Kick-off memo: floor-mounted robot for heavy handling

Car-body and battery plants want a floor-mounted six-axis robot arm that carries body sections, battery packs and castings between stations. The plants run the robots themselves over three shifts and pay for every repair.

What they need:
- Payload 500 kg, with its centre of gravity up to 250 mm ahead of the tool flange and 100 mm off the flange's axis.
- Reach 2,800 mm from the first axis to the wrist centre, and stations nearly all round: at least 160 degrees each way.
- Top speed of at least 70 degrees/s on the first three axes and 75 on the last three.
- Repeatability within 0.2 mm either way.
- Mass of 3,500 kg at most, for the plants' fork trucks. The robot must pass a cell gate 1.7 m wide.
- IP54. Supply is three-phase 400 V, from a cabinet that another team designs.
- Tool flange to ISO 9409-1-200-12-M16. The existing floor plates have four M30 anchors on a 710 mm square.
- With the power gone, one person must be able to move any axis, as ISO 10218-1 asks.
- Two fitters with a crane must be able to change any motor, or any cable that moves with the arm, within a shift, with the robot still on its anchors. The yearly grease change must not open a joint.

We plan 200 a year. The arm without its cabinet should cost no more than EUR 45,000 to make. We are a robot builder with a general machine shop. There is no budget for permanent moulds, and we have no welders to spare.

---

**What 500 kg asks of the joints**

The load weighs 4,905 N. I set the flange 315 mm beyond the wrist centre, so the load's centre lies up to 565 mm ahead of it and 100 mm aside, or 574 mm away. That is 2,815 N m, and the wrist's own weight adds an estimated 130.

For the reach I take 400 mm from axis 1 to the shoulder, 1,150 mm to the elbow, then 300 mm up and 1,215 mm ahead to the wrist centre. From the elbow the load is then up to 1,825 mm away, which makes 8,950 N m. The links add an estimated 3,400, so the elbow must hold about 12,350 N m.

**Keeping the elbow drive off the arm**

In a serial arm, drive 3 sits at the elbow. Its reducer and motor weigh over 200 kg, which costs axis 2 another 2,300 N m with the arm level, and the elbow's moment also passes through axis 2. I put drive 3 at the shoulder instead, opposite drive 2. It turns a 520 mm crank, and a rod as long as the lower arm carries the motion to a tail on the arm housing. The forearm's moment then bypasses axis 2.

The price is range. The controller keeps axis 3 less axis 2 between -72 and +36 degrees, so crank and rod never come closer to a line than 35.5 degrees. There the joint's 27,000 N m peak puts 27,000 / (0.52 x 0.581) = 89 kN into the rod. Its waist, less a lightening hole, has about 3,200 mm2, so it sees 28 MPa.

**Holding the lower arm up**

With the arm level, axis 2 carries the payload and some 700 kg of links at 1,150 mm: 1,200 x 9.81 x 1.15 = 13,500 N m. The arm and rod bring that to an estimated 16,000. A counterweight 600 mm behind the axis would weigh 2,700 kg, which the mass limit rules out.

A gas-over-oil cylinder does the work. It pulls along the line through the axis when the arm is upright, so it gives no torque there. With the arm level it pulls about 73 kN on a 198 mm lever, or 14,400 N m. Loaded, the drive is left with 1,600 N m. Without the payload's 5,600 it must hold about 4,000 the other way, and it is rated for 7,000.

**A shoulder that is tilted as well as turned**

Balancer and elbow both load the lower arm to one side of reducer 2. Alone, it would be tilted with an estimated 26,000 N m at full reach, and its bearings take 15,000. A larger reducer would cost more and widen the shoulder. I give the lower arm a stub that runs in a roller bearing inside the crank, 384 mm from the middle of the reducer's own bearings. At 45 kN the bearing takes 17,000 N m and leaves 9,000. At axis 1's peak it bears 75 kN and leaves an estimated 14,000, too near the 15,000 for a guess, so that tilt has to be worked out from the parts' masses. It is a toroidal bearing, which floats and aligns within itself, so both its rings can be tight.

**Six reducers, two motor frames**

Cycloidal reducers come with main bearings that carry the next link. Most planetary units would need separate ones. With motor and gearing at 85 % efficiency, the joints stand as follows:
- Axis 1 gives 8,800 N m. Its bearings take a tilt of 44,000, against an estimated 39,000.
- Axis 3 gives 12,500 against 12,350.
- Axis 4 gives 3,100 against 2,950, and axis 5 gives 3,600 against the same.
- Axis 6 gives 1,370 against 4,905 x 0.1 = 490.

Axes 1, 2 and 4 share one 48 N m motor, and axes 5 and 6 share a smaller one, which keeps the plants' spares few. Axis 3 needs 12,350 / (256 x 0.85) = 57 N m, so it gets the large frame with a longer, wider rotor for 73 N m. At 100 degrees/s that motor turns at 4,270 rpm of its 4,300. Axes 1 and 4 use the same pinion, wheel and cable tube.

**Wrist motors where they work**

Motors behind the elbow would help the balance, but they need two long shafts through the hollow of axis 4, and bevel gears in the wrist. I put motor 5 across the forearm, with three spur gears to its reducer, and motor 6 on the tilting housing. The cables of motor 6 must therefore flex at axis 5. They form a separate lead, with plugs on the forearm and a free loop of 520 mm, so a worn lead is changed without drawing the main harness.

**Cables through turning joints**

An outside loop would catch on fixtures at axis 1. The harness rises through the hollow of reducer 1 and twists over 580 mm: 180 degrees in 0.58 m is 310 degrees/m, and the cable is made for 360. Axis 4 twists it over 620 mm. At the shoulder it crosses in a free bow between two clamps.

**Iron for 200 a year**

Welded boxes need welders we can't spare. Aluminium has under half of iron's stiffness, so its sections would grow. The cost aim and the ban on permanent moulds point to ductile iron, sand cast with printed cores. That allows closed, hollow links; the lower arm's wall is about 26 mm. It asks for draft, 4 mm of stock on machined faces, and bores that are cut from a finished datum.

Gears are hobbed from 16MnCr5 and case-hardened. Pins and shafts are turned, and guards, brackets and lids are laser-cut. Motor housings, at 1,200 a year, are sawn from two aluminium extrusions, one for each frame.

**Grease, water and a dead cabinet**

New grease goes in on each reducer's input side and drives the old grease through discs and bearings to a plug in the link. Lip seals, O-rings and foam under the lids keep water out, and two drains empty the cup round reducer 1.

Every motor has a spring-applied brake. Six buttons in the base release one brake each while a key is held. A socket beside them takes any 24 V battery if the cabinet is dead.

**Building it and taking it apart**

The turret, with reducer 1, is lowered onto the base and screwed on from below. The lower arm goes between the drums with crank and balancer already on it, and reducers 2 and 3 are pushed in from outside. The case of reducer 3 is screwed down last, where the crank's bearing has set it. Rod, arm housing, forearm and wrist follow. The harness is drawn in before motors 4 to 6 go on and the lids close. Four screws hold each motor, and motor 6 also has a hood that comes off first. The brake leaves with its motor, so the crane must hold the arm meanwhile. For motor 2 the lower arm is also pinned to the turret, upright, because elsewhere the balancer lifts it when empty, with up to 4,000 N m. The pin must come with the robot: 18 mm thick, 260 mm long, of quenched and tempered 42CrMo4. It goes through the shoulder cover and the near drum into the arm's side. Upright, the balancer pulls through the axis, so the pin bears little more than a shove: 500 N at the elbow bend it with about 390 MPa, and it yields at 750.

**Check against the brief**

- Payload: joint torques met by calculation on axes 2, 5 and 6, but not shown on axes 3 and 4. Their 1 % and 5 % to spare rest on estimated link weights, which must be worked out from the model before release, as must the tilt on reducer 2. The lower arm's strength is missed: the slots in its hub see an estimated 120 MPa alternating, against 135 for the cast skin. If they crack, the load drops, so the hub must be thickened there until they see at most 135 / 1.5 = 90 MPa, at some cost in mass. How far, with harness and balancer still clear, has to be worked out, and the castings are then to be tested.
- Reach: met. The linkage stops 4 degrees short of straight, at 2,799.9 mm, which is 2,800 to the millimetre.
- Turn of axis 1: met, 180 degrees each way.
- Speed: met. The slowest are axis 1 at 80 against 70 and axis 5 at 87 against 75 degrees/s.
- Repeatability: to be tested. There are no encoders at the outputs, to save cost.
- Mass: met, 3,000 kg of 3,500. For the fork trucks the turret has only tapped seats; the pockets must be added.
- Gate: met, 1,471 mm of 1,700, over the shoulder motors.
- IP54: to be tested.
- Supply, tool flange and anchors: met, with 400 V motors, twelve M16 on a 200 mm circle, and four 33 mm holes on a 710 mm square.
- Moving an axis without power: to be tested, above all where an axis hangs in balance and the brake's short pulses leave a push little time. The push needed must first be calculated from the reducers' back-driving torques.
- Repair within a shift: to be tested, first on motor 1, which stands under the crank.
- Grease change: met; every reducer has filler, vent and outlet plugs.
- Life over three shifts: not shown; for reducers, bearings and cables it has to be calculated from the plants' duty cycle, which we must ask for.
- Cost: not costed; the arm must be priced against the EUR 45,000 before release. Shared motors and gears, cast links and the missing output encoders serve it.

Some weak spots stay open. Axis 3 has no balancer, so its load falls once the brake is open. The load can fall on axes 4 to 6 too, and the empty lower arm rises, so a timer on the brake board opens the brakes of axes 2 to 6 for only 0.1 s at a time, twice a second, while key and button are held. Even in free fall a load drops just 9.81 x 0.1 x 0.1 / 2 = 0.049 m in that time, and the closing brake stops it within as much again. Whether that is safe for the person beside it must be settled in the risk assessment. Hard stops are missed: the user finds only tapped seats for those of axes 1 to 3. They must come fitted instead, able to stop the loaded arm at full speed and leaving axis 1 its 160 degrees each way. At full reach axis 1 swings the load at 4.7 m/s, which alone brings 250 x 4.7 x 4.7 = 5,500 J to a seat with two M12 screws, and both its seats lie within those 160 degrees. Place, buffers and screws of the stops have to be worked out. A safe crane lift is missed too: the two sling points lie below the centre of mass, so it needs a third line to the arm. We must supply all three lines joined on one ring, once the arm's pose for the lift and the third line's anchor and pull are worked out.

The thicker hub, the fitted stops, the lifting lines, the locking pin and the fork pockets are not in the model that follows. All of them hold up its release, because each keeps something heavy from moving unheld.

design.py (build123d, millimetres) builds the pieces and their assembly, and ends with product, the parts list, where each made piece names the folder of its shop programs. Its other words: bodies: what moves as one, the first standing still; joins: how the copies of a body hold; joints: a tree, each at 0 in the pose drawn; loops: pins that close a linkage; couples: gears, screws, belts and cables; cables: drawn only; order: each copy with the way it comes from, and how far; show: about six seconds of the product at work; stands: false if it is held, hung or bolted down; mounted: what a wall, door or bench holds; yearly: how many are made in a year; spec: the ratings, loads, sizes and flows of such a product; drives: what moves each axis; tools: tool points with their payload. Part 1 of 6:

FILE: design.py
"""Six-axis parallelogram robot: 500 kg payload, 2800 mm reach. The arm points to -x; the near side is -y."""
import math
from collections import defaultdict, namedtuple
from functools import cache
from types import SimpleNamespace as Sizes

from build123d import *


# ---------------------------------------------------------------- Axes
SHOULDER_OUT, SHOULDER_UP = 400, 1000
LOWER_ARM, ELBOW_RISE, FOREARM, HAND = 1150, 300, 1215, 315
CRANK, CRANK_ANGLE = 520, 18.5  # the tail is the same, and the rod as long as the lower arm

# ---------------------------------------------------------------- Shop sizes
STOCK = 4  # on machined faces of castings
# The small rounds on the castings' turned shapes, and the blends inside their hollows, are drawn as chamfers
DRAFT = 2  # degrees on the upright walls of base, crank, rod and rings
LEAD, PLAY = 1, 0.04  # lead-in of a seat; off a pilot
TIGHT, HELD, SNUG = 0.04, 0.015, 0.01  # interference of a pressed shaft, a ball bearing's seat and its journal
BOND, SLIP = 0.1, 0.03  # play of a bonded stator, and of a bearing's outer ring that slides or is bonded
# Cap screws are class 12.9; every screw is torqued and set with a compound that locks and seals; the faces on which a reducer's output bears are bedded in liquid sealant
PITCH = {3: 0.5, 4: 0.7, 5: 0.8, 6: 1, 8: 1.25, 10: 1.5, 12: 1.75, 16: 2}
TAP_DRILL = {3: 2.5, 4: 3.3, 5: 4.2, 6: 5, 8: 6.8, 10: 8.5, 12: 10.2, 16: 14}
CLEAR = {3: 3.4, 4: 4.5, 5: 5.5, 6: 6.6, 8: 9, 10: 11, 12: 13.5, 16: 17.5}
HEAD = {3: 5.5, 4: 7, 5: 8.5, 6: 10, 8: 13, 10: 16, 12: 18, 16: 24}
SPOT = {4: 8, 5: 10, 6: 11, 8: 15, 10: 18, 12: 20, 16: 28}
KEY_AF = {3: 2.5, 4: 3, 5: 4, 6: 5, 8: 6, 10: 8, 12: 10, 16: 14}
CORD, GLAND_DEPTH, GLAND_WIDTH = 2, 1.6, 2.8  # O-rings round the pilots
MARK_THICK, POINTER_THICK, BRACKET_THICK = 3, 8, 6

# ---------------------------------------------------------------- Bearings, seals and keys: bore, outside, width
BEARINGS = {"6203": (17, 40, 12), "6205": (25, 52, 15), "6206": (30, 62, 16), "6208": (40, 80, 18),
            "61824": (120, 150, 16), "C4024": (120, 180, 60), "32018": (90, 140, 32), "5012": (60, 95, 46), "5016": (80, 125, 60)}
TUBE_SEAL, ELBOW_SEAL, BORE_CAP = (100, 120, 12), (100, 140, 12), (120, 12)
CIRCLIP = Sizes(groove=55, width=2.15, thick=2, inside=46)  # DIN 472, for a bore of 52
WAVE = Sizes(free=2.8, fitted=2)  # behind one bearing of each motor and of each input shaft: it takes up 0.3 of scatter either way
WAVE_STRIPS = {"6203": (0.4, 4, 4), "6205": (0.6, 4, 4), "61824": (0.8, 5.5, 10)}  # thickness, rim and waves of the washer for each bearing
Key = namedtuple("Key", "width height length sunk")  # DIN 6885 A
DOWEL, DOWEL_SLOT, HARD_WASHER = (12, 28), 0.5, (17, 30, 3)  # a dowel clocks each link on its reducer, in a radial slot that leaves the centring to the pilot
WHEEL_KEY, TILT_KEY, WHEEL_BORE, GEAR_SPACER = Key(8, 7, 20, 4), Key(8, 7, 25, 4), 25, (33, 6)

# ---------------------------------------------------------------- Servo motors: z = 0 is the mounting face, the shaft points to -z
LARGE = Sizes(name="Large", side=180, flange=18, pilot=114.3, pcd=200, m=12, mount=35, shaft=35, out=110, key=Key(10, 8, 80, 5), end_m=10, washer=(45, 5),
              front="6208", rear="6205", seal=(40, 55, 7), bore=160, flat=88, notch=(50, 82, 56, 70), grooves=(12, 30), tie=(77, 43), tie_m=6, tie_length=240,
              joint=205, length=250, room=140, stack=(50, 166), winding=18, rotor=96, core=48, hub=30, brake=(124, 37, 108))
LONG = Sizes(**vars(LARGE) | {"name": "Long", "joint": 230, "length": 275, "stack": (40, 208), "winding": 12, "rotor": 122, "tie_length": 265})  # motor 3: the large frame with a longer stack, a wider rotor and short tooth-wound coils
SMALL = Sizes(name="Small", side=130, flange=14, pilot=110, pcd=145, m=8, mount=25, shaft=22, out=50, key=Key(6, 6, 32, 3.5), end_m=8, washer=(33, 4),
              front="6206", rear="6203", seal=(30, 47, 7), bore=112, flat=63, notch=(36, 59, 40, 50), grooves=(8, 22), tie=(55, 30), tie_m=5, tie_length=190,
              joint=158, length=200, room=100, stack=(40, 132), winding=15, rotor=66, core=36, hub=21, brake=(86, 28, 74))  # the end screw's 29 kN press the pinion on 230 mm2 of shoulder
TIE_ROOM = 1  # round the tie screws in the extruded housings
PILOT_LENGTH, SHAFT_SHOULDER, SPIGOT, BACK_WALL, FRONT_BEARING_AT = 6, 8, 8, 6, 7
CAP = Sizes(side=88, corner=10, height=40, room=72, top=5, bevel=3, screws=34, socket=20)
ENCODER = Sizes(d=48, ears=68, pcd=58, height=24, foot=3, shaft=10)
POWER_THREAD, SIGNAL_THREAD, HEAVY_THREAD = (20, 1.5), (12, 1), (40, 1.5)
HEAVY_SOCKET = Sizes(flange=(56, 44), thick=4, screws=(22, 16), way=20)  # the large frame's power socket

# ---------------------------------------------------------------- Cycloidal reducers: z = 0 is the output face
POSTS, REDUCER_PLAY = (60, 180, 300), 0.12
# Their ratings are in N m: the torque that they give for life, and the tilting moment that their main bearings take.
SHOULDER_BOLTS = [(r, a + k) for a in POSTS for r, k in ((120, -18), (120, -6), (120, 6), (120, 18), (90, -9), (90, 9))]
TURN_REDUCER = Sizes(name="Turret", size="900C hollow", kg=225, ratio=50, rated=8800, tilt=44000, od=543, body=480, out=425, length=175, nose=28, flange=(108, 153), race=26, pinion=65, cranks=140, post=33,
                     case_pcd=512, case_m=16, case_angles=range(0, 360, 15), out_m=16, bolts=[(175, a) for a in range(0, 360, 15)], dowel=130, way=(196, 127.5), through=False, hollow=True)
ARM_REDUCER = Sizes(name="Shoulder", size="700N", kg=102, ratio=185, rated=7000, tilt=15000, od=395, body=350, out=295, length=150, nose=30, flange=(85, 115), race=20, pinion=26, cranks=90, post=24,
                    case_pcd=375, case_m=12, case_angles=range(10, 360, 20), out_m=16, bolts=SHOULDER_BOLTS, dowel=120, way=(130, 260), through=True, hollow=False)
ELBOW_REDUCER = Sizes(name="Elbow", size="1250N", kg=180, ratio=256, rated=12500, tilt=25000, od=474, body=420, out=365, length=185, nose=33, flange=(128, 150), race=24, pinion=31, cranks=100, post=26,
                      case_pcd=450, case_m=12, case_angles=range(0, 360, 15), out_m=16, bolts=SHOULDER_BOLTS, dowel=120, way=(130, 100), through=True, hollow=False)  # its output has the shoulder reducer's pilot
ROLL_REDUCER = Sizes(name="Forearm", size="320C hollow", kg=80, ratio=35.6, rated=3130, tilt=20000, od=440, body=380, out=330, length=130, nose=14, flange=(62, 97), race=18, pinion=65, cranks=115, post=33,
                     case_pcd=410, case_m=12, case_angles=range(10, 360, 20), out_m=16, bolts=[(80, a) for a in range(15, 360, 30)], dowel=125, way=(148, 345), through=False, hollow=True)
TILT_REDUCER = Sizes(name="Tilt", size="380N", kg=44, ratio=105, rated=3700, tilt=7000, od=295, body=255, out=210, length=125, nose=28, flange=(65, 90), race=16, pinion=16.5, cranks=62, post=24,
                     case_pcd=276, case_m=10, case_angles=range(10, 360, 20), out_m=12, bolts=[(85, a) for a in range(10, 360, 20)], dowel=62, way=(96, 100), through=False, hollow=False)
HAND_REDUCER = Sizes(name="Flange", size="160N", kg=20, ratio=61, rated=1600, tilt=4000, od=238, body=202, out=160, length=90, nose=10, flange=(35, 58), race=12, pinion=16.5, cranks=50, post=22,
                     case_pcd=220, case_m=8, case_angles=range(10, 360, 20), out_m=12, bolts=[(51, a) for a in range(15, 360, 30)], dowel=26, way=(70, 240), through=False, hollow=False)
OUTPUT_SCREW, OUTPUT_GRIP, OUTPUT_THREAD = 150, 128, 26  # through the carriers of axes 2 and 3
CASE_HEADS = 17  # how deep the heads lie in the flange of reducer 1
INPUT_BEARINGS = {TURN_REDUCER.name: (120, 150, 16), ROLL_REDUCER.name: (120, 150, 16), TILT_REDUCER.name: (25, 47, 8), HAND_REDUCER.name: (25, 47, 8)}  # in the carrier's rear plate
# Grease is pumped in on a reducer's input side, where a second plug vents the room, and drives the old grease through discs and main bearings
# to a way in the output face (radius, angle), from which a hole in the link leads it to an outlet plug; the output faces are laid in liquid gasket
GREASE_WAY, PLUG = 8, Sizes(m=12, large=18, pitch=1.5, head=17, length=10, sunk=1.5)
CRANK_GEARS, THROW = 22, 1.5  # room for the first stage behind the carrier; eccentricity of the discs

# ---------------------------------------------------------------- Spur gears
MODULE, BACKLASH = 2.5, 0.15
CENTRE_PINION, CENTRE_WHEEL, WRIST_PINION, IDLER, TILT_WHEEL, HAND_WHEEL = 25, 111, 28, 72, 80, 52
CENTRE_GAP = MODULE * (CENTRE_PINION + CENTRE_WHEEL) / 2
IDLER_GAP = MODULE * (IDLER + TILT_WHEEL) / 2
TILT_GAP = IDLER_GAP + MODULE * (WRIST_PINION + IDLER) / 2
HAND_GAP = MODULE * (WRIST_PINION + HAND_WHEEL) / 2
# The gear head of axes 1 and 4, measured from the reducer's back
GEAR_HEAD = Sizes(wheel=20, face=30, bearing=60, seal=79, wall=98, motor=128, pcd=144, flange=164, bore=106)
TUBE = Sizes(d=100, bore=90, flange=130, collar=6, length=277, o_ring=124, float=0.1)

# ---------------------------------------------------------------- Harness
POWER_CABLE, SIGNAL_CABLE = {1: 16, 2: 18, 3: 20, 4: 16, 5: 12, 6: 12}, 7
TUBE_LANES, POWER_LANE, SIGNAL_LANE, PORT_LANE = {1: 60, 2: 240, 3: 120, 4: 300, 5: 0, 6: 180}, 31, 15, 9  # angle of each axis in the tube, and distances from the middle
RISES = {2: (700, 660), 3: (730, 785), 4: (742, 680), 5: (735, 690), 6: (715, 715)}  # where the power and the signal cable of an axis turn off, over the entry plate
BUNDLE_PITCH, BUNDLE_ROW = 16, 7  # the cables of axes 4 to 6 run in a power row and a signal row
SOCKET_ROW, SOCKET_PITCH = (4, 2, 5, 6, 1, 3), 19  # the axes, as they stand side by side in the base's sockets
RISER = Sizes(d=120, height=200, flange=150, thick=10, pcd=134, pilot=110, spigot=8)  # lifts the grip on the harness away from the base, so that it has room to twist
ENTRY_PLATE = Sizes(d=120, thick=14, pcd=106)
TUBE_BUSH = Sizes(bore=84, flange=104, thick=3, length=20)
CLAMP = Sizes(length=24, height=20, sides=(-30, 14), lane=6.5, screw=-22, grip=13)  # for the two cables of motor 6
# They cross axis 5 in a free loop of 520, which bends no tighter than 95, or 8 diameters, over the whole range. Its two clamps and two points between: (x, z) from the wrist's centre, and the slope
WRIST_LOOP = Sizes(forearm=((386, -75), 27), wrist=((-44, 60), -25), between=(((196, -166), 0), ((69, -79), -61)))
# The loop is a lead of its own, which plugs into a bracket under the forearm's clamp and is changed without drawing the harness
COUPLING = Sizes(thick=5, reach=114, tab=(-56, 14), height=38, out=19, lanes=(-4, -34), posts=((38, 20), (38, -16)))
CLAMP_POST, LINER = 120, Sizes(radius=144, thick=2, scallop=(44, (-34, 138)))

# ---------------------------------------------------------------- Base
FOOT, FOOT_CORNER, FOOT_PLATE, PAD_TOP, FOOT_RELIEF = 866, 100, 22, 40, 6
PAD = [(300, 145, 6), (433, 145, 6), (433, 433, 100), (235, 433, 6), (166, 293, 6)]
ANCHOR, ANCHOR_HOLE, ANCHOR_SPOT = 355, 33, 70  # M30 floor bolts
JACK_HOLES, JACK_HOLE, JACK_SPOT = ((375, 225), (225, 375)), 22, 38
FOOT_PIN, FOOT_PIN_D = (-405, 180), 12
FLOOR_PLATE = Sizes(d=706, room=714, thick=2.5, pcd=690, count=16, screw=(4, 8))  # shuts the base from below, over a foam ring
DOME = [(374, 18), (352, 28, -10), (344, 125, 330), (274, 231, -3), (251, 231, -4)]
DECK, DECK_UNDER = 130, 86
CUP = [(249, 141, -7), (209.5, 141), (208.5, DECK + STOCK)]
UNDERSIDE = [(258, DECK_UNDER, -14), (278, 140), (286, 200, -30), (316, 115, -18), (326, 16)]
CUP_DRAIN = Sizes(d=16, angles=(45, 127.5), start=232, fall=5, boss=356, top=150, half=22, rib=92)  # let water out of the cup round reducer 1, each through a rib and a boss
STOP_BOSSES, STOP_AT, STOP_SEAT, STOP_SCREWS = (180, 270), (294, 223), 64, ((0, -17), (0, 17))  # angles; radius and height of their seats
REAR_BOX = [(220, -172, 20), (355, -172, 6), (398, -222, 20), (560, -222, 20), (560, 222, 20), (398, 222, 20), (355, 172, 6), (220, 172, 20)]
SIDE_BOX, BOX_TOP, BOX_LEAN, REAR_LEAN, REAR_WALL = (162, 432), 195, 3, 10, 26
REAR_WINDOW, SIDE_WINDOW, WINDOW_CORNER, BOX_MIDDLE = (328, 108), (218, 98), 16, 102
FOAM = Sizes(width=8, thick=6, fitted=4)  # lies in a recess round each opening, so that the lid bears on metal

# ---------------------------------------------------------------- Turret
NECK, NECK_TOP = 275, 305
BOWL, BOWL_HALF, BOWL_LEAN = ((272, 302), (328, 400)), 350, 22  # radius and height of the flare; above it a cone, with flat sides and a round back
BOWL_WALL, DRAINS, DRAIN = 28, (5, 90), (56, 26)  # slots that let water off the floor
NOSE, NOSE_Z = (-305, -279, -30, 30), (243, 345)
RIM = [(-600, 722), (-410, 722, 200), (-290, 686, 200), (100, 525, 200), (400, 495)]
# The ledge runs round the front of the bowl, under both drums and down to the sling pads: half its plan, and its side view
LEDGE_PLAN = [(-520, 0, 400), (-447, 180, 60), (-447, 372, 115), (-100, 372)]
LEDGE_SIDE = [(-540, 686), (-380, 686, 90), (-172, 524), (-142, 562), (-356, 724, 90), (-540, 724)]
DRUM, DRUM_IN, DRUM_OUT = 232, 255, 368
FAR_DRUM = Sizes(radius=238, boss=268, pilot=34, relief=212)  # the case of reducer 3 lies flush in its inner face; behind the pilot the bore is cast clear
CHEEK = [(-430, 770, 30), (-150, 545, 60), (-130, 467, 20), (100, 467, 20), (82, 738, 40), (-232, 1150, 30)]
CHEEK_ROOM, CHEEK_OUT = [(-400, 784, 4), (-120, 560, 60), (-105, 492, 12), (70, 492, 12), (54, 728, 20), (-150, 990, 10), (-300, 990, 10)], 362
CHEEK_PAD, CHEEK_PAD_HEIGHT, CHEEK_LEDGE, CHEEK_RIB, CHEEK_BOSS = (22, 70, 668, 738), 10, (8, 78, 636, 656), (32, 52, 590, 640), (-328, 742)
SLING_PAD, SLING_IN, SLING_OUT, SLING_AT = [(-150, 465, 15), (142, 465, 15), (122, 580, 25), (20, 625, 100), (-100, 655, 60), (-182, 650, 15)], 320, 425, (0, 545)
SLING_ROOM = [(-126, 492, 10), (108, 492, 10), (97, 561, 12), (10, 599, 80), (-103, 627, 40), (-150, 624, 10)]
EAR, EAR_Z, EAR_HOLES = [(-312, 130, 6), (-249, 356, 6), (-125, 356, 6), (-100, 280), (-280, 120)], (385, 443), (-218, -156)
EAR_RIB, EAR_RIB_ANGLE = [(260, 308), (280, 308), (412, 392), (260, 392)], 125
FRONT_WINDOW, FRONT_WINDOW_AT = (330, 110), 464
LUG_PIN, LUG_RADIUS, LUG_THICK, LUG_GAP = (310, 660), 68, 35, 80
LUG_FOOT, LUG_HEELS = [(190, 540, 60), (190, 352, 6)], {1: [(204, 352, 6), (268, 425, 8)], -1: [(270, 352, 6), (300, 425, 8)]}  # the lugs stand on the floor
MOTOR_1_ANGLE = 45
CABLE_PORT, CABLE_PORT_AT = 56, (-235, 735)
OUTPUT_FACE, MOTOR_FACE = 222, 440  # of reducers 2 and 3, each side of the middle; of motor 2
COVER = Sizes(rim=385, step=393, top=415, ring=205, flat=155, pad=186, pcd=432, room=170, roof=394)
FAR_COVER = Sizes(rim=22, boss=196, cone=42, top=54, spigot=15, room=180, roof=36, seat=14)

# ---------------------------------------------------------------- Lower arm, from axis 2: height, front, back, near side, far side
ARM_ROWS = [(0, -230, 230, -185, 100), (115, -232, 262, -185, 100), (217, -232, 308, -185, 100), (400, -232, 250, -185, 108), (520, -232, 210, -185, 137),
            (600, -226, 184, -185, 165), (655, -220, 170, -187, 187), (840, -186, 120, -219, 228), (1030, -150, 92, -250, 250), (1150, -116, 92, -250, 250)]
ARM_WALL, ARM_CORNER, HUB, HUB_BOSS, HUB_RELIEF = 26, 18, 231, 168, 252
HUB_IN, HUB_FAR = -22, 6  # the faces of the hub's far wall
# A stub on that wall runs in a roller bearing in the crank, so that the arm stands between two supports. Both rings are tight and clamped; the bearing floats and aligns within itself.
# Alone, reducer 2 would be tilted with 26 kN m at full reach, 32 in a rated slew and 42 at axis 1's peak. The bearing, 384 from it, takes 45, 55 and 75 kN and leaves it 9, 11 and 14
STUB = Sizes(shoulder=50, collar=134, root=224, bore=72, mouth=150, fit=0.06)
STUB_PLATE, KEEPER = Sizes(d=STUB.collar, thick=8, pcd=96), Sizes(d=226, bore=168, thick=6, pcd=206)
ARM_BACK, HUMP, HUB_BACK = 150, -92, ((150, 205), (228, 62), (228, -10))  # beside the hump the back is cut away for the rod
FORK_IN, FORK_OUT, FORK_BOSS, CROTCH, CROTCH_DEPTH = 165, 280, 118, 708, 300
CROTCH_WINDOW = (4, 164, 316)  # middle, length, width
WINDOW_ARCH = Sizes(half=54, foot=80, top=190, corner=53, reach=186)  # over the crotch: the window ends in an arch in each cheek's inner wall
FORK_RIM, FORK_BLEND, DIMPLE = 10, 12, Sizes(d=112, depth=6, at=(-8, -218, 835), lean=0.17)  # the round hollow in the near cheek leans with it
ARM_PADS = ((5, 545, -185), (-15, 985, -243))  # x, z, side
BUFFERS, BUFFER_ANGLE, SADDLE_AT, SADDLE_HALF, SADDLE_SCREWS = (-72, -154), 192, 40, 128, ((-200, 252), (-222, 252))
HUB_RIM, WITNESS_LUG = 246, Sizes(radius=231, half=12, at=238)  # the lug brings the dimple of axis 2 up to its zero mark
LOCK_PIN = Sizes(hole=19, at=(216, 112.5))  # for a loose pin of 18 that holds the arm upright while motor 2 is off: radius and angle from axis 2
BUNDLE_Y = -51  # the plane in which the harness crosses the hub
# Two slots in the hub's rim pass the harness and the balancer over the whole range. The stub's load runs round their ends, whose far and near corners are wide curves
BUNDLE_SLOT, BALANCER_SLOT = Sizes(angles=(-149, 38), near=BUNDLE_Y - 35, corners=(45, 18)), Sizes(angles=(-135, 14), near=ARM_ROWS[0][3] + ARM_WALL + 2, corners=(30, 30))
# Two clamps hold the harness in its plane, 15 from the wall and 18 from the balancer's lug; the 545 between them bend no tighter than 7.5 diameters. Each: its middle from axis 2, and its heading
BUNDLE_CLAMP = Sizes(length=30, width=80, height=46, screws=32, thread=16, turret=((276, -238), 120), arm=((-129, 152), 125))
STAY = Sizes(thick=8, radius=12, sides=(-190, -120), pad=12, toe=46, screws=((-173, 26), (-137, 26)))  # carries the turret's clamp
# The bracket in the fork holds the harness under the elbow: its web from the side, from the foot's front round to its back
FORK_BRACKET = Sizes(web=[(88, 822, 10), (50, 850, 20), (-98, 768, 5), (-108, 844, 5), (-4, 888, 6), (-4, 912, 5), (84, 912, 10), (128, 850, 20)],
                     face=35, sole=790, sides=(88, 128), toe=100, radius=6, screws=((108, 62), (108, 86)), clamp=(40, 894))
BRACKET_SCREWS, BRACKET_EYE = ((0, -16), (0, 16)), (125, 58)  # the bracket in the arm housing
BALANCER_Y, BALANCER_ARM, BALANCER_PIN = -130, 205, 40
BALANCER = Sizes(barrel=96, bore=80, stroke=305, rod=40, start=55, end=470, eye=84, width=76, rod_eye=76, rod_width=50)
ACCUMULATOR = Sizes(d=160, start=125, end=455, at=(-132, -30), saddles=(190, 390))  # hangs under the cylinder, inside the turret
ELBOW_SHAFT = Sizes(flange=176, thick=22, sunk=18, d=100, pcd=142, shim=1)  # the shims are picked to preload the bearings

# ---------------------------------------------------------------- Crank and rod
CRANK_ARM, CRANK_ROOT, CRANK_END, CRANK_RIM, CRANK_NOSE, CRANK_BORE = (112, 200), (50, 155), 92, 186, 116, 140
CRANK_FLARE, INDEX_POST = 76, Sizes(at=238, length=48)  # where the hub's cone begins; the post that the zero mark of axis 3 points to
ROD_THICK, ROD_WAIST, ROD_ROOT, ROD_HOLE, ROD_HOLES = 64, 88, 138, 32, (-395, -337, -200, -135, 0, 135, 200, 337, 395)
LOW_EYE, LOW_EYE_HALF, TOP_EYE = 107, 66, 70
ROD_CAP = Sizes(d=172, thick=10, pcd=150, room=108)
PIN_PLATE = Sizes(d=96, thick=10, pcd=36)
TAIL_HALF, TAIL_GAP, TAIL_END, TAIL_BORE, TAIL_HEAD = 72, 37, 74, 70, (140, 8)

# ---------------------------------------------------------------- Arm housing, from the elbow: x, half width, bottom, top, and the radius of the belly's sides
HOUSING_ROWS = [(-192, 158, 95, 215), (-85, 158, -25, 178), (40, 158, -25, 172)]
BELLY_ROWS = [(40, 158, -72, 172, 70), (170, 148, -30, 172, 85), (280, 114, 36, 190, 75), (390, 70, 92, 230, 30)]
HOUSING_ROOM = [(-192, 134, 123, 191, 8), (-85, 134, 3, 154, 8), (40, 134, -10, 148, 14), (170, 122, -2, 148, 44), (280, 88, 64, 166, 36), (325, 72, 96, 180, 22)]
HOUSING_WALL, HOUSING_HALF, HOUSING_BARREL, HOUSING_FLANGE = 24, 160, 110, 240
FIN, FIN_Y, FIN_EYE = [(-190, 150), (-190, 492, 10), (60, 455, 420), (320, 285, 200), (440, 256), (440, 200), (300, 150)], (64, 108), (110, 360, 24)
FIN_PANEL = [(-80, 260, 20), (-80, 446, 20), (50, 427, 390), (190, 336, 10), (190, 260, 10)]
FIN_TAPER = [(200, 109), (280, 109, 300), (400, 69), (460, 56), (460, 130), (200, 130)]  # its far side runs out into the tail
FIN_SWEEP = [(225, 69), (225, 65), (335, 65, 95), (335, -60), (440, -60), (440, 58), (400, 67)]  # and its near side sweeps round behind motor 4
RIBBED_PAD, EYE_BOSS = Sizes(at=(222, 318), slope=-33, size=(76, 34), out=30, ribs=(-26, 0, 26)), Sizes(at=(326, 52, 294), d=40)  # for the user's hose tie, and an eye bolt
TAIL_SIDE = [(340, 262), (340, 120), (400, 86), (573, 86, 78), (573, 258, 82)]
TAIL_SLOT = [(298, 20), (385, 150, 30), (385, 239, 20), (523, 239, 50), (546, 216), (620, 270), (620, 20)]  # for the rod
TAIL_PAD, TAIL_THREAD = ((470, 0, 266), (56, 90, 22)), (410, 36, 267)
VALVE_PAD, STOP_PAD, LABEL_PAD = 246, (399, -102, 78), (-132, -258, 300)
ELBOW_WINDOW, NIPPLE_ANGLE = [(0, 0), (-181, -85), (0, -220), (262, -10), (222, 56)], -60
ROLL_OUT = 322  # reducer 4's output face ahead of the elbow
ROLL_RING = Sizes(d=472, front=8, scallop=34, seat=36)

# ---------------------------------------------------------------- Forearm, ahead of reducer 4
CONE = [(230, -STOCK), (230, 10), (220, 16), (164, 102, 300), (121, 250, 300), (124, 330, 600), (141, 570, 400), (141, 730)]  # radius, distance
CONE_ROOM = [(178, 36, -12), (142, 96, -30), (99, 247, -30), (101, 330), (114, 560), (114, 665, -12)]
SCREW_RING, CONE_BORE = (198, 50), 120  # the back-faced ring on which the screws of reducer 4 bear
CONE_CLAMP = Sizes(at=305, floor=97, pad=128, length=30, width=40, foot=24)
BEAM_ROWS = [(250, 70, 70), (400, 148, 112), (505, 206, 126), (590, 210, 132), (705, 210, 136), (868, 210, 162)]  # distance, far side, half height
SCOOP = [(330, -156), (558, 0, 500), (708, 130, 60), (1100, 130)]
WRIST_END, WRIST_SKIRT, GEAR_FLOOR, GEAR_RIM = 165, 79, 174, 216
NAME_PAD, TOP_PADS, SCOOP_PAD = (238, 161, 190, 135), ((208, 146), (408, 138)), (77, 32, 64)  # the last: how far along the scoop's rim, and its size
SKIRT_PAD = Sizes(angle=41, y=105, size=(52, 36), height=5)
TILT_OUT, TILT_MOTOR, TILT_GEARS, GEAR_FACE = 25, 152, 179, 24  # reducer 5, motor 5 and the gears, beyond the middle
GEAR_ROOM, COVER_LAP, GASKET, GASKET_FITTED, GEAR_COVER = (50, 99, 110), 22, 1, 0.8, 10

# ---------------------------------------------------------------- Wrist, from its centre
TILT_CUP, TILT_NEAR, TILT_FAR, BARREL, BARREL_BACK = 155, -5, 75, 125, 170
HAND_OUT, HAND_MOTOR = 278, 122  # reducer 6's output face and motor 6, ahead of the centre
FLANGE = Sizes(d=250, thick=22, pcd=200, pilot=125, recess=13, disc=2, dowel=12, hub=180, lip=3)  # ISO 9409-1-200-12-M16
GUARD = Sizes(disc=168, thick=5, lift=23, notch=-72, front=-112, bottom=-130, sleeve=18, posts=(140, 128), cable_way=(-78, -94, -44), scallop=(40, (-52, 152)))
# The hood's top is cut back at both ends, where the motor shows: each notch's inner corner, seen from above. It has flat faces of bent sheet
HOOD = Sizes(line=[(-34.5, 91), (-34.5, 67), (-147, 67), (-167, 47), (-167, -30)], thick=3, ends=(-98, 104), notches=((-40, -88), (58, -128)), corner=55, screws=((-26, 82), (44, 82)))


# ================================================================ Features
X, Y, Z = Vector(1, 0, 0), Vector(0, 1, 0), Vector(0, 0, 1)
CUT = Mode.SUBTRACT
SIDES = (-1, 1)
SIDE_VIEW = Plane.XZ  # x and z; its normal points to the near side
# A machined round seat stands on its floor; core is what is open already, and a seat that fits has a lead-in at its mouth.
Seat = namedtuple("Seat", "name planes d depth core mouth", defaults=(0, 0))
Boss = namedtuple("Boss", "name planes d depth around")
Flat = namedtuple("Flat", "name planes length width depth core", defaults=(0,))
Holes = namedtuple("Holes", "name planes d depth tap thread pitch reamed", defaults=(0, 0, 0, False))
FLAT_CORNER, DRILL_POINT = 10, math.tan(math.radians(31))


def on(at, axis, across=None):
    """The plane through a point, square to an axis."""
    return Plane(at, x_dir=across or (Y if abs(Vector(axis).X) > 0.99 else X), z_dir=axis)


def turned_over(plane):
    return Plane(plane.origin, x_dir=plane.x_dir, z_dir=-plane.z_dir)


def within(frame, planes):
    """A plane, or several, of a piece that stands at frame."""
    return [within(frame, plane) for plane in planes] if isinstance(planes, list) else Plane(frame.location * planes.location)


def side_plane(at, heading, y):
    """Looks to the near side from a place (x, z), with its own x along a heading."""
    return on((at[0], y, at[1]), -Y, X.rotate(Axis.Y, -heading))


def polar(radius, angle):
    return radius * math.cos(math.radians(angle)), radius * math.sin(math.radians(angle))


def spots(plane, points):
    return [Plane(plane.from_local_coords((u, v, 0)), x_dir=plane.x_dir, z_dir=plane.z_dir) for u, v in points]


def ring(plane, pcd, angles):
    return spots(plane, [polar(pcd / 2, angle) for angle in angles])


def corners(u, v):
    return [(u, v), (-u, v), (-u, -v), (u, -v)]


def oblong(u0, u1, v0, v1, radius=0):
    return [(u0, v0, radius), (u1, v0, radius), (u1, v1, radius), (u0, v1, radius)]


def centred(length, width, radius=0):
    return oblong(-length / 2, length / 2, -width / 2, width / 2, radius)


def outline(points, plane=Plane.XY):
    """A sketch through corners (u, v) or (u, v, radius); a negative radius is a chamfer with legs of that length."""
    spots_, bends = [Vector(*p[:2]) for p in points], []
    for k, (here, point) in enumerate(zip(spots_, points)):
        back, ahead = (spots_[k - 1] - here).normalized(), (spots_[(k + 1) % len(points)] - here).normalized()
        radius, half = point[2] if len(point) > 2 else 0, math.radians(back.get_angle(ahead)) / 2
        leg = radius / math.tan(half) if radius > 0 else -radius
        crown = [here + (back + ahead).normalized() * (radius / math.sin(half) - radius)] if radius > 0 else []
        bends.append((here + back * leg, *crown, here + ahead * leg) if radius else (here,))
    edges = []
    for bend, following in zip(bends, bends[1:] + bends[:1]):
        edges += [(Edge.make_three_point_arc if len(bend) == 3 else Edge.make_line)(*bend)] if len(bend) > 1 else []
        edges += [Edge.make_line(bend[-1], following[0])] if (bend[-1] - following[0]).length > 1e-6 else []
    return Face(Wire(edges)).moved(plane.location)


def belt(circles, plane=Plane.XY):
    """A sketch drawn tight round a row of circles (u, radius) that lie on the u axis."""
    tops = []
    for (u0, r0), (u1, r1) in zip(circles, circles[1:]):
        lean = math.degrees(math.acos((r0 - r1) / (u1 - u0)))
        tops.append((Vector(u0, 0) + Vector(*polar(r0, lean)), Vector(u1, 0) + Vector(*polar(r1, lean))))
    under = lambda p: Vector(p.X, -p.Y)
    edges = [Edge.make_three_point_arc(under(tops[0][0]), (circles[0][0] - circles[0][1], 0), tops[0][0]),
             Edge.make_three_point_arc(tops[-1][1], (circles[-1][0] + circles[-1][1], 0), under(tops[-1][1]))]
    for flip in (lambda p: p, under):
        edges += [Edge.make_line(flip(a), flip(b)) for a, b in tops]
        edges += [Edge.make_tangent_arc(flip(b), flip(b - a), flip(c)) for (a, b), (c, _) in zip(tops, tops[1:])]
    return Face(Wire(edges)).moved(plane.location)


def eased(solid, edges, radius):
    """Rounds edges, or chamfers them if the radius is negative."""
    return solid.fillet(radius, edges) if radius > 0 else solid.chamfer(-radius, None, edges)


def slab(sketch, plane, start, end, edge=0, mode=Mode.ADD):
    """Extrudes corners, or a flat sketch, between two heights over a plane; edge eases both rims."""
    face = outline(sketch) if isinstance(sketch, list) else sketch
    solid = extrude(face, end - start, dir=Z, mode=Mode.PRIVATE).solid()
    if edge:
        solid = eased(solid, [e for e in solid.edges() if e.bounding_box().size.Z < 1e-3], edge)
    add(solid.moved(plane.offset(start).location), mode=mode)


def drafted(sketch, plane, height, angle=DRAFT, edge=0, mode=Mode.ADD):
    """Extrudes a sketch away from the parting, with draft; edge eases the far rim."""
    face = outline(sketch) if isinstance(sketch, list) else sketch
    rim = face.outer_wire().offset_2d(-height * math.tan(math.radians(angle)), Kind.INTERSECTION)
    solid = loft([face, Face(rim).moved(Pos(0, 0, height))], ruled=True, mode=Mode.PRIVATE).solid()
    if edge:
        solid = eased(solid, solid.faces().sort_by(Axis.Z)[-1].edges(), edge)
    add(solid.moved(plane.location), mode=mode)


def spun(profile, plane=Plane.XY, mode=Mode.ADD):
    """Revolves corners (radius, height) about a plane's normal."""
    add(revolve(outline(profile, Plane.XZ), Axis.Z, mode=Mode.PRIVATE).moved(plane.location), mode=mode)


def peg(plane, d, start, end, edge=0, mode=Mode.ADD):
    """A cylinder; edge chamfers both rims."""
    spun([(0, start), (d / 2, start, -edge), (d / 2, end, -edge), (0, end)], plane, mode)


def cored(plane, d, start, end):
    """A round core with a tapered print at each end."""
    spun([(0, start - 50), (d / 2 - 3, start - 50), (d / 2, start), (d / 2, end), (d / 2 - 3, end + 50), (0, end + 50)], plane)


def steps(outer, inner=(), edge=0.5, fits=None):
    """The half section of a turned piece from rows (diameter, from, to), with every free edge chamfered, or only those of the diameters that fit."""
    points = [p for d, a, b in outer for p in ((d / 2, a), (d / 2, b))]
    points += [p for d, a, b in (inner or [(0, outer[0][1], outer[-1][2])])[::-1] for p in ((d / 2, b), (d / 2, a))]
    profile = []
    for before, here, after in zip(points[-1:] + points, points, points[1:] + points[:1]):
        into, out = Vector(*here) - Vector(*before), Vector(*after) - Vector(*here)
        if here[0] and (fits is None or 2 * here[0] in fits) and into.cross(out).Z > 0 and min(into.length, out.length) > 2 * edge:
            profile += [tuple(Vector(*here) + way.normalized() * edge)[:2] for way in (-into, out)]
        else:
            profile.append(here)
    return profile


def tapped(name, planes, m, thread=None):
    thread = thread or 2 * m
    return Holes(name, planes, TAP_DRILL[m], thread + 2.5 * PITCH[m], m, thread, PITCH[m])


def tapped_through(name, planes, m, wall, pitch=None):
    pitch = pitch or PITCH[m]
    return Holes(name, planes, TAP_DRILL[m] if pitch == PITCH.get(m) else m - pitch, wall + 4 * pitch, m, wall + 2 * pitch, pitch)


def reamed(name, planes, d, depth):
    return Holes(name, planes, d, depth, reamed=True)


def witness(plane):
    """The dimple that a zero mark points to."""
    return Holes("Witness mark", [plane], 4, 1)


def passing(name, planes, m, wall):
    return Holes(name, planes, CLEAR[m], wall + 1)


def sunk(name, planes, m, depth):
    """Counterbores; the planes are where the heads bear."""
    return Seat(name, planes, SPOT[m], depth)


def machine(features):
    """Cuts seats, flats and holes."""
    tools = []
    for f in features:
        if isinstance(f, Flat):
            tool = Solid.extrude(outline(centred(f.length, f.width, FLAT_CORNER)), Z * f.depth)
        else:
            r = f.d / 2
            if isinstance(f, Holes):
                wall = [(f.tap / 2, 0), (f.tap / 2, -f.thread), (r, -f.thread)] if f.tap else [(r, 0)]
                profile = [(0, 0), *wall, (r, -f.depth), (0, -f.depth - r * DRILL_POINT)]
            elif isinstance(f, Boss):
                profile = [(r, 0), (f.around / 2, 0), (f.around / 2, f.depth), (r - LEAD, f.depth), (r, f.depth - LEAD)]
            elif f.mouth:
                profile = [(0, 0), (r, 0), (r, f.mouth - LEAD), (r + LEAD, f.mouth), (0, f.mouth)]
            else:
                profile = [(0, 0), (r, 0), (r, f.depth), (0, f.depth)]
            tool = Solid.revolve(outline(profile, Plane.XZ), 360, Axis.Z)
        tools += [tool.moved(plane.location) for plane in f.planes]
    if tools:
        add(tools, mode=CUT, clean=False)


def facing(name, plane, d, core=0, depth=STOCK):
    return Seat(name, [plane], d, depth + 0.5, core)


def fit(name, mouth, d, depth, core=None):
    """A bore that fits, sunk from the plane of its mouth."""
    return Seat(name, [mouth.offset(-depth)], d, depth, d - 2 * STOCK if core is None else core, depth)


def gland(mouth, pilot):
    return Seat("O-ring gland", [mouth.offset(-GLAND_DEPTH)], pilot + 2 * GLAND_WIDTH, GLAND_DEPTH, pilot - 2 * STOCK)


def sealed_pilot(name, mouth, d, depth):
    return [gland(mouth, d), fit(name, mouth.offset(-GLAND_DEPTH), d, depth - GLAND_DEPTH)]


def motor_screws(plane, motor):
    return ring(plane, motor.pcd, range(45, 360, 90))


def motor_seat(plane, motor):
    """Face, pilot, O-ring gland and threads for a motor; the plane looks toward the motor."""
    return [Flat("Motor face", [plane], motor.side + 10, motor.side + 10, STOCK + 0.5, motor.pilot - 2 * STOCK), *sealed_pilot("Motor pilot", plane, motor.pilot, PILOT_LENGTH + 2),
            tapped("Motor screws", motor_screws(plane, motor), motor.m, motor.mount - motor.flange + 2 * PITCH[motor.m])]


def case_screws(plane, reducer):
    return ring(plane, reducer.case_pcd, reducer.case_angles)


def output_screws(plane, reducer):
    return spots(plane, [polar(*bolt) for bolt in reducer.bolts])


def dowel_hole(plane, reducer, depth=DOWEL[1] / 2 + 2):
    return reamed("Reducer dowel", spots(plane, [(reducer.dowel, 0)]), DOWEL[0], depth)


def outlet_port(face, reducer, depth, rim):
    """Where the old grease leaves a link: so deep under the reducer's output face, and so far from its axis."""
    out = face.from_local_coords((*polar(1, reducer.way[1]), 0)) - face.origin
    return on(face.offset(-depth).origin + out * rim, out, face.z_dir)


def grease_outlet(face, reducer, port, m=PLUG.m):
    mouth = spots(face, [polar(*reducer.way)])[0]
    reach = mouth.origin - port.origin
    return [Holes("Grease way", [mouth], GREASE_WAY, reach.dot(face.z_dir)),
            Holes("Grease outlet", [port], m - PLUG.pitch, -reach.dot(port.z_dir), m, PLUG.sunk + PLUG.length + 2 * PLUG.pitch, PLUG.pitch)]


def flipped(planes):
    return [turned_over(plane) for plane in planes]


def lifted(planes, height):
    return [plane.offset(height) for plane in planes]


def gear_head_seats(back):
    """The seats of the centre wheel's bearing with its wave washer, and of the tube's seal; back is the plane of the reducer's back."""
    down, (_, race, width), (_, lip, thick) = turned_over(back), BEARINGS["61824"], TUBE_SEAL
    ceiling, core = down.offset(-GEAR_HEAD.bearing), TUBE.d + 4
    return [facing("Bearing boss", ceiling, race + 40, core), fit("Wheel bearing seat", ceiling, race + SLIP, width + WAVE.fitted, core),
            Seat("Bearing relief", [down.offset(-GEAR_HEAD.seal)], race - 12, GEAR_HEAD.seal - GEAR_HEAD.bearing - width - WAVE.fitted, core),
            fit("Tube seal seat", down.offset(-GEAR_HEAD.seal), lip, thick, core)]


def tube_seat(face, core=TUBE.bore):
    return fit("Tube collar seat", face, TUBE.flange, TUBE.collar, core)


# ================================================================ Base
TURN_PLANE = on((0, 0, DECK), Z)  # reducer 1
QUARTERS = corners(1, 1)
BOX_SLOPE, REAR_SLOPE = (math.tan(math.radians(lean)) for lean in (BOX_LEAN, REAR_LEAN))
REAR_FACE = on((REAR_BOX[3][0] - 1 - (BOX_MIDDLE - FOOT_RELIEF) * REAR_SLOPE, 0, BOX_MIDDLE), (1, 0, REAR_SLOPE), Y)
SIDE_FACE = on((0, SIDE_BOX[1] - (BOX_MIDDLE - FOOT_RELIEF) * BOX_SLOPE, BOX_MIDDLE), (0, 1, BOX_SLOPE), -X)
LID_LAP, LID_EDGE, LID = 28, 9, 6
BRIDGE = on((0, 372, BOX_MIDDLE), Y, -X)  # carries board and battery behind the service lid
BOARD = Sizes(length=140, width=60, thick=1.6, at=(-36, 0), lift=8, inlet=-36, rescue=-20, outlet=38, plugs=22, keys=16, switch=(-60, 12), channels=range(-44, 37, 16))
BUTTON = Sizes(m=16, pitch=1, bezel=19, length=24, places=[(u, 38) for u in range(-60, 61, 24)], key=(-90, 38), rescue=(90, 38))  # brake release: a button an axis, a key switch for all, and an inlet for a rescue battery
BOARD_HOLES = [(u, v) for u in (-64, 0, 64) for v in (-24, 24)]
BATTERY = Sizes(length=54, width=40, height=22, ears=24, at=(78, 0))
BOARD_POSTS = spots(spots(BRIDGE, [BOARD.at])[0], BOARD_HOLES)
BATTERY_SCREWS = spots(spots(BRIDGE, [BATTERY.at])[0], [(0, -BATTERY.ears), (0, BATTERY.ears)])
BASE_EARTH = on(BRIDGE.from_local_coords((42, -15, 0)), Y, -Z)
JACKS = [point for hole in JACK_HOLES for point in corners(*hole)]
FLOOR_FACE = on(Z * FOOT_RELIEF, -Z)
FLOOR_SCREWS = [polar(FLOOR_PLATE.pcd / 2, 360 * k / FLOOR_PLATE.count) for k in range(FLOOR_PLATE.count)]
FLOOR_OPENING = UNDERSIDE[-1][0]
DECK_HEADS = output_screws(on(Z * (DECK_UNDER + 2), -Z), TURN_REDUCER)
BASE_OUTLET = outlet_port(TURN_PLANE, TURN_REDUCER, 22, CUP_DRAIN.boss - 3)
STOP_SEATS = [on((*polar(STOP_AT[0], angle), STOP_AT[1]), Z, (*polar(1, angle), 0)) for angle in STOP_BOSSES]


def cup_drains():
    """Each falls outward from the cup's floor."""
    length, ways = CUP_DRAIN.boss - CUP_DRAIN.start, [Vector(*polar(1, angle)) for angle in CUP_DRAIN.angles]
    run, drop = polar(1, CUP_DRAIN.fall)
    return Holes("Cup drains", [on(out * CUP_DRAIN.start + Z * CUP[0][1], out * run - Z * drop, Z.cross(out)).offset(length) for out in ways], CUP_DRAIN.d, length)


def lid_screws(window):
    u, v = (size / 2 + LID_LAP - LID_EDGE for size in window)
    return [*corners(u, v), (0, v), (0, -v)]


def window_outline(window, margin=0):
    return centred(window[0] + 2 * margin, window[1] + 2 * margin, WINDOW_CORNER + margin)


@cache
def base_outside():
    parting = Plane.XY.offset(FOOT_RELIEF)
    with BuildPart() as part:
        drafted(centred(FOOT - 4, FOOT - 4, FOOT_CORNER), parting, FOOT_PLATE - FOOT_RELIEF, 12)
        for i, j in QUARTERS:
            drafted([(i * x, j * y, r) for x, y, r in PAD], parting, PAD_TOP - FOOT_RELIEF, edge=-2)
            drafted([(i * x, -j * y, r) for x, y, r in PAD], turned_over(parting), FOOT_RELIEF + STOCK)
        spun([(0, -STOCK), (FLOOR_PLATE.room / 2 + 1, -STOCK), (FLOOR_PLATE.room / 2, FOOT_RELIEF), (0, FOOT_RELIEF)], mode=CUT)
        for angle in CUP_DRAIN.angles:
            drafted(oblong(300, CUP_DRAIN.boss, -CUP_DRAIN.half, CUP_DRAIN.half, 12), Plane(Rot(0, 0, angle) * parting.location), CUP_DRAIN.top - FOOT_RELIEF, edge=3)
        spun([(0, DOME[0][1]), *DOME, *CUP, (0, DECK + STOCK)])
        with BuildPart() as boxes:
            drafted(REAR_BOX, parting, BOX_TOP - FOOT_RELIEF, BOX_LEAN, edge=5)
            slab(centred(600, 300), REAR_FACE, 0, 60, mode=CUT)
            drafted(oblong(-SIDE_BOX[0], SIDE_BOX[0], 180, SIDE_BOX[1], 20), parting, BOX_TOP - FOOT_RELIEF, BOX_LEAN, edge=5)
            for angle in STOP_BOSSES:  # a stop block screwed to either boss meets the turret's nose
                drafted(oblong(230, 324, -42, 42, 22), Plane(Rot(0, 0, angle) * Pos(0, 0, DECK)), 96, 5, edge=6)
            peg(Plane.XY, 2 * DOME[-1][0] + 12, 0, 2 * BOX_TOP, mode=CUT)
        for plane in spots(Plane.XY.offset(PAD_TOP - 3), JACKS):
            spun([(0, 0), (JACK_SPOT / 2 - 0.5, 0), (JACK_SPOT / 2, 3), (0, 3)], plane, CUT)
    return part.part


@cache
def base_rooms():
    """The hollows under the deck and in the two boxes, with the prints of their core."""
    with BuildPart() as part:
        recess = FLOOR_OPENING + FOAM.width + 1
        spun([(0, -60), (0, DECK_UNDER), *UNDERSIDE, (FLOOR_OPENING, FOOT_RELIEF + FOAM.fitted), (recess, FOOT_RELIEF + FOAM.fitted), (recess, FOOT_RELIEF), (recess - 3, -60)])
        for angle in CUP_DRAIN.angles:
            slab(oblong(250, 330, -16, 16), Plane(Rot(0, 0, angle)), CUP_DRAIN.rib, DOME[-1][1], mode=CUT)
        slab(oblong(402, 540, -192, 192, 12), Plane.XY, 28, BOX_TOP - 22)
        slab(centred(600, 300), REAR_FACE, -REAR_WALL, 60, mode=CUT)
        for window, face in ((REAR_WINDOW, REAR_FACE), (SIDE_WINDOW, SIDE_FACE)):
            slab(window_outline(window), face, -38, 0)
            slab(window_outline(window, FOAM.width), face, -FOAM.fitted, 50)
        slab(oblong(272, 420, -142, 142, 12), Plane.XY, 28, BOX_TOP - 22)
        slab(oblong(-132, 132, 272, 402, 12), Plane.XY, 28, BOX_TOP - 22)
        slab(centred(300, 62, 5), BRIDGE, -16, 0, mode=CUT)
        spun([(0, 50), (TUBE.bore / 2, 50), (TUBE.bore / 2, DECK + STOCK), (TUBE.bore / 2 - 2, DECK + 50), (0, DECK + 50)])
    return part.part

def base_cuts():
    top = Plane.XY.offset(PAD_TOP)
    anchors, jacks = spots(top, corners(ANCHOR, ANCHOR)), spots(top, JACKS)
    return [Flat("Foot pads", spots(turned_over(Plane.XY), corners(300, 290)), 290, 310, STOCK + 0.5),
            Seat("Anchor seats", lifted(anchors, -5), ANCHOR_SPOT, 5.5),
            fit("Reducer 1 pilot", TURN_PLANE.offset(11), TURN_REDUCER.out, 11, TUBE.bore), tube_seat(TURN_PLANE),
            Holes("Anchor holes", anchors, ANCHOR_HOLE, PAD_TOP + 1), Holes("Jack holes", jacks, JACK_HOLE, PAD_TOP + 1),
            reamed("Locating holes", spots(top, [(FOOT_PIN[0], side * FOOT_PIN[1]) for side in SIDES]), FOOT_PIN_D, PAD_TOP + 3),
            sunk("Reducer 1 screw seats", DECK_HEADS, 16, 2.5), passing("Reducer 1 screws", DECK_HEADS, 16, DECK - DECK_UNDER), dowel_hole(TURN_PLANE, TURN_REDUCER),
            Seat("Stop seats", STOP_SEATS, STOP_SEAT, DOME[-1][1] - STOP_AT[1] + 0.5), tapped("Stop screws", [plane for seat in STOP_SEATS for plane in spots(seat, STOP_SCREWS)], 12, 20),
            witness(on((NOSE[0] - MARK_THICK, 0, STOP_AT[1]), Z)), tapped("Earth screw", [BASE_EARTH], 6, 9),
            Holes("Clamping holes", ring(TURN_PLANE, 200, range(0, 360, 60)), 8, DECK - DECK_UNDER + 1),  # the reducer covers them
            tapped("Connector plate screws", spots(REAR_FACE, lid_screws(REAR_WINDOW)), 6), tapped("Service lid screws", spots(SIDE_FACE, lid_screws(SIDE_WINDOW)), 6),
            cup_drains(), *grease_outlet(TURN_PLANE, TURN_REDUCER, BASE_OUTLET, PLUG.large),
            tapped("Floor plate screws", spots(FLOOR_FACE, FLOOR_SCREWS), 4), tapped("Board posts", BOARD_POSTS, 3, 8), tapped("Battery screws", BATTERY_SCREWS, 3, 8)]


def make_base():
    with BuildPart() as part:
        add(base_outside())
        add(base_rooms(), mode=CUT)
        machine(base_cuts())
    return part.part


# ================================================================ Turret
TURRET_SOLE = DECK + TURN_REDUCER.flange[1]
TURN_BACK = TURN_PLANE.offset(TURN_REDUCER.length)
TURRET_FLOOR = TURN_BACK.origin.Z + GEAR_HEAD.wall - 8
MOTOR_1 = on((*polar(CENTRE_GAP, MOTOR_1_ANGLE), TURN_BACK.origin.Z + GEAR_HEAD.motor), Z, (*polar(-1, MOTOR_1_ANGLE), 0))
SHOULDER = Vector(-SHOULDER_OUT, 0, SHOULDER_UP)
LUG = Vector(LUG_PIN[0], BALANCER_Y, LUG_PIN[1])
LUG_HALF = LUG_GAP / 2 + LUG_THICK
LUG_PIN_LENGTH, LUG_PIN_HEAD = 2 * LUG_HALF + 0.5, 56
DRUM_SEAT, FAR_SEAT = OUTPUT_FACE + ARM_REDUCER.flange[0], OUTPUT_FACE + ELBOW_REDUCER.flange[0]
RISER_FACE = TURN_BACK.offset(GEAR_HEAD.wall + 14)
ENTRY_FACE = RISER_FACE.offset(RISER.height)
NOSE_MARK = on((NOSE[0], 0, NOSE_Z[0] + 18), -X, Y)
LIP_BUFFER = on((*polar(522, 198), RIM[0][1] - 20), Z, (*polar(1, 198), 0))
MARK_BOSS, MARK_AT, MARK_SCREWS = (44, 26), 272, ((-13, 0), (13, 0))
STAY_PAD = Plane.XY.offset(TURRET_FLOOR + STAY.pad)


def clamp_screws(clamp, y):
    """The heads of a bundle clamp's screws, which come from the far side."""
    return flipped(spots(clamp.offset(clamp.origin.Y - y), [(0, side * BUNDLE_CLAMP.screws) for side in SIDES]))


TURRET_CLAMP, ARM_CLAMP = within(Plane(SHOULDER), side_plane(*BUNDLE_CLAMP.turret, HUB_IN)), side_plane(*BUNDLE_CLAMP.arm, HUB_IN)


def drum_plane(side, y=0):
    return on(SHOULDER + Y * side * y, Y * side)


def mark_plane(side):
    """The pad of the zero mark of axis 2 or 3, on the front of its drum."""
    return on(SHOULDER + Y * side * MARK_AT - X * (DRUM + 5 if side < 0 else FAR_DRUM.radius + 2), -X, Z * -side)


def bowl(wall=0):
    """The bowl's outside, or with a wall the room in it."""
    (neck, (radius, knee)), half, top, lean = BOWL, BOWL_HALF - wall, RIM[0][1] + 10 + wall, math.radians(BOWL_LEAN)
    at = lambda z: (radius + (z - knee) * math.tan(lean) - wall / math.cos(lean), z)
    foot = [(0, TURRET_FLOOR), at(TURRET_FLOOR)] if wall else [(0, neck[1]), neck, at(knee)]
    with BuildPart(mode=Mode.PRIVATE) as part:
        spun([*foot, at(top), (0, top)])
        slab([(-600, -half), (half, -half, half), (half, half, half), (-600, half)], Plane.XY, 0, top, mode=Mode.INTERSECT)
    return part.part


def ledge():
    with BuildPart(mode=Mode.PRIVATE) as part:
        slab([*LEDGE_PLAN, *[(x, -y, *radius) for x, y, *radius in LEDGE_PLAN[:0:-1]]], Plane.XY, 400, 800)
        slab(LEDGE_SIDE, SIDE_VIEW, -400, 400, mode=Mode.INTERSECT)
    return part.part


def near_drum():
    pilot, room = ARM_REDUCER.body / 2 - STOCK, ARM_REDUCER.od / 2 + 1.5 - STOCK
    spun([(0, DRUM_IN), (DRUM, DRUM_IN, -6), (DRUM, DRUM_OUT + STOCK), (0, DRUM_OUT + STOCK)], drum_plane(-1))
    slab(centred(*MARK_BOSS, 6), mark_plane(-1), -20, 0)
    spun([(0, 240), (pilot, 240), (pilot, DRUM_SEAT + STOCK), (room, DRUM_SEAT + STOCK), (room, 400), (0, 400)], drum_plane(-1), CUT)


def far_drum():
    drum, pilot, face = FAR_DRUM, ELBOW_REDUCER.body / 2 - STOCK, FAR_SEAT + STOCK
    spun([(0, DRUM_IN), (drum.radius, DRUM_IN, -6), (drum.radius, face), (0, face)], drum_plane(1))
    web = outline(CHEEK_ROOM) & Face(Wire.make_circle(drum.boss + STOCK, Plane((-SHOULDER_OUT, SHOULDER_UP, 0))))
    slab(web.face(), SIDE_VIEW, -face, BOWL_WALL - FAR_SEAT)  # keeps the cheek's wall whole round the cover's seat
    slab(centred(*MARK_BOSS, 6), mark_plane(1), -20, 0)
    spun([(0, 240), (drum.relief, 240), (drum.relief, FAR_SEAT - drum.pilot), (pilot, FAR_SEAT - drum.pilot), (pilot, face), (drum.boss - STOCK, face), (drum.boss, 400), (0, 400)], drum_plane(1), CUT)
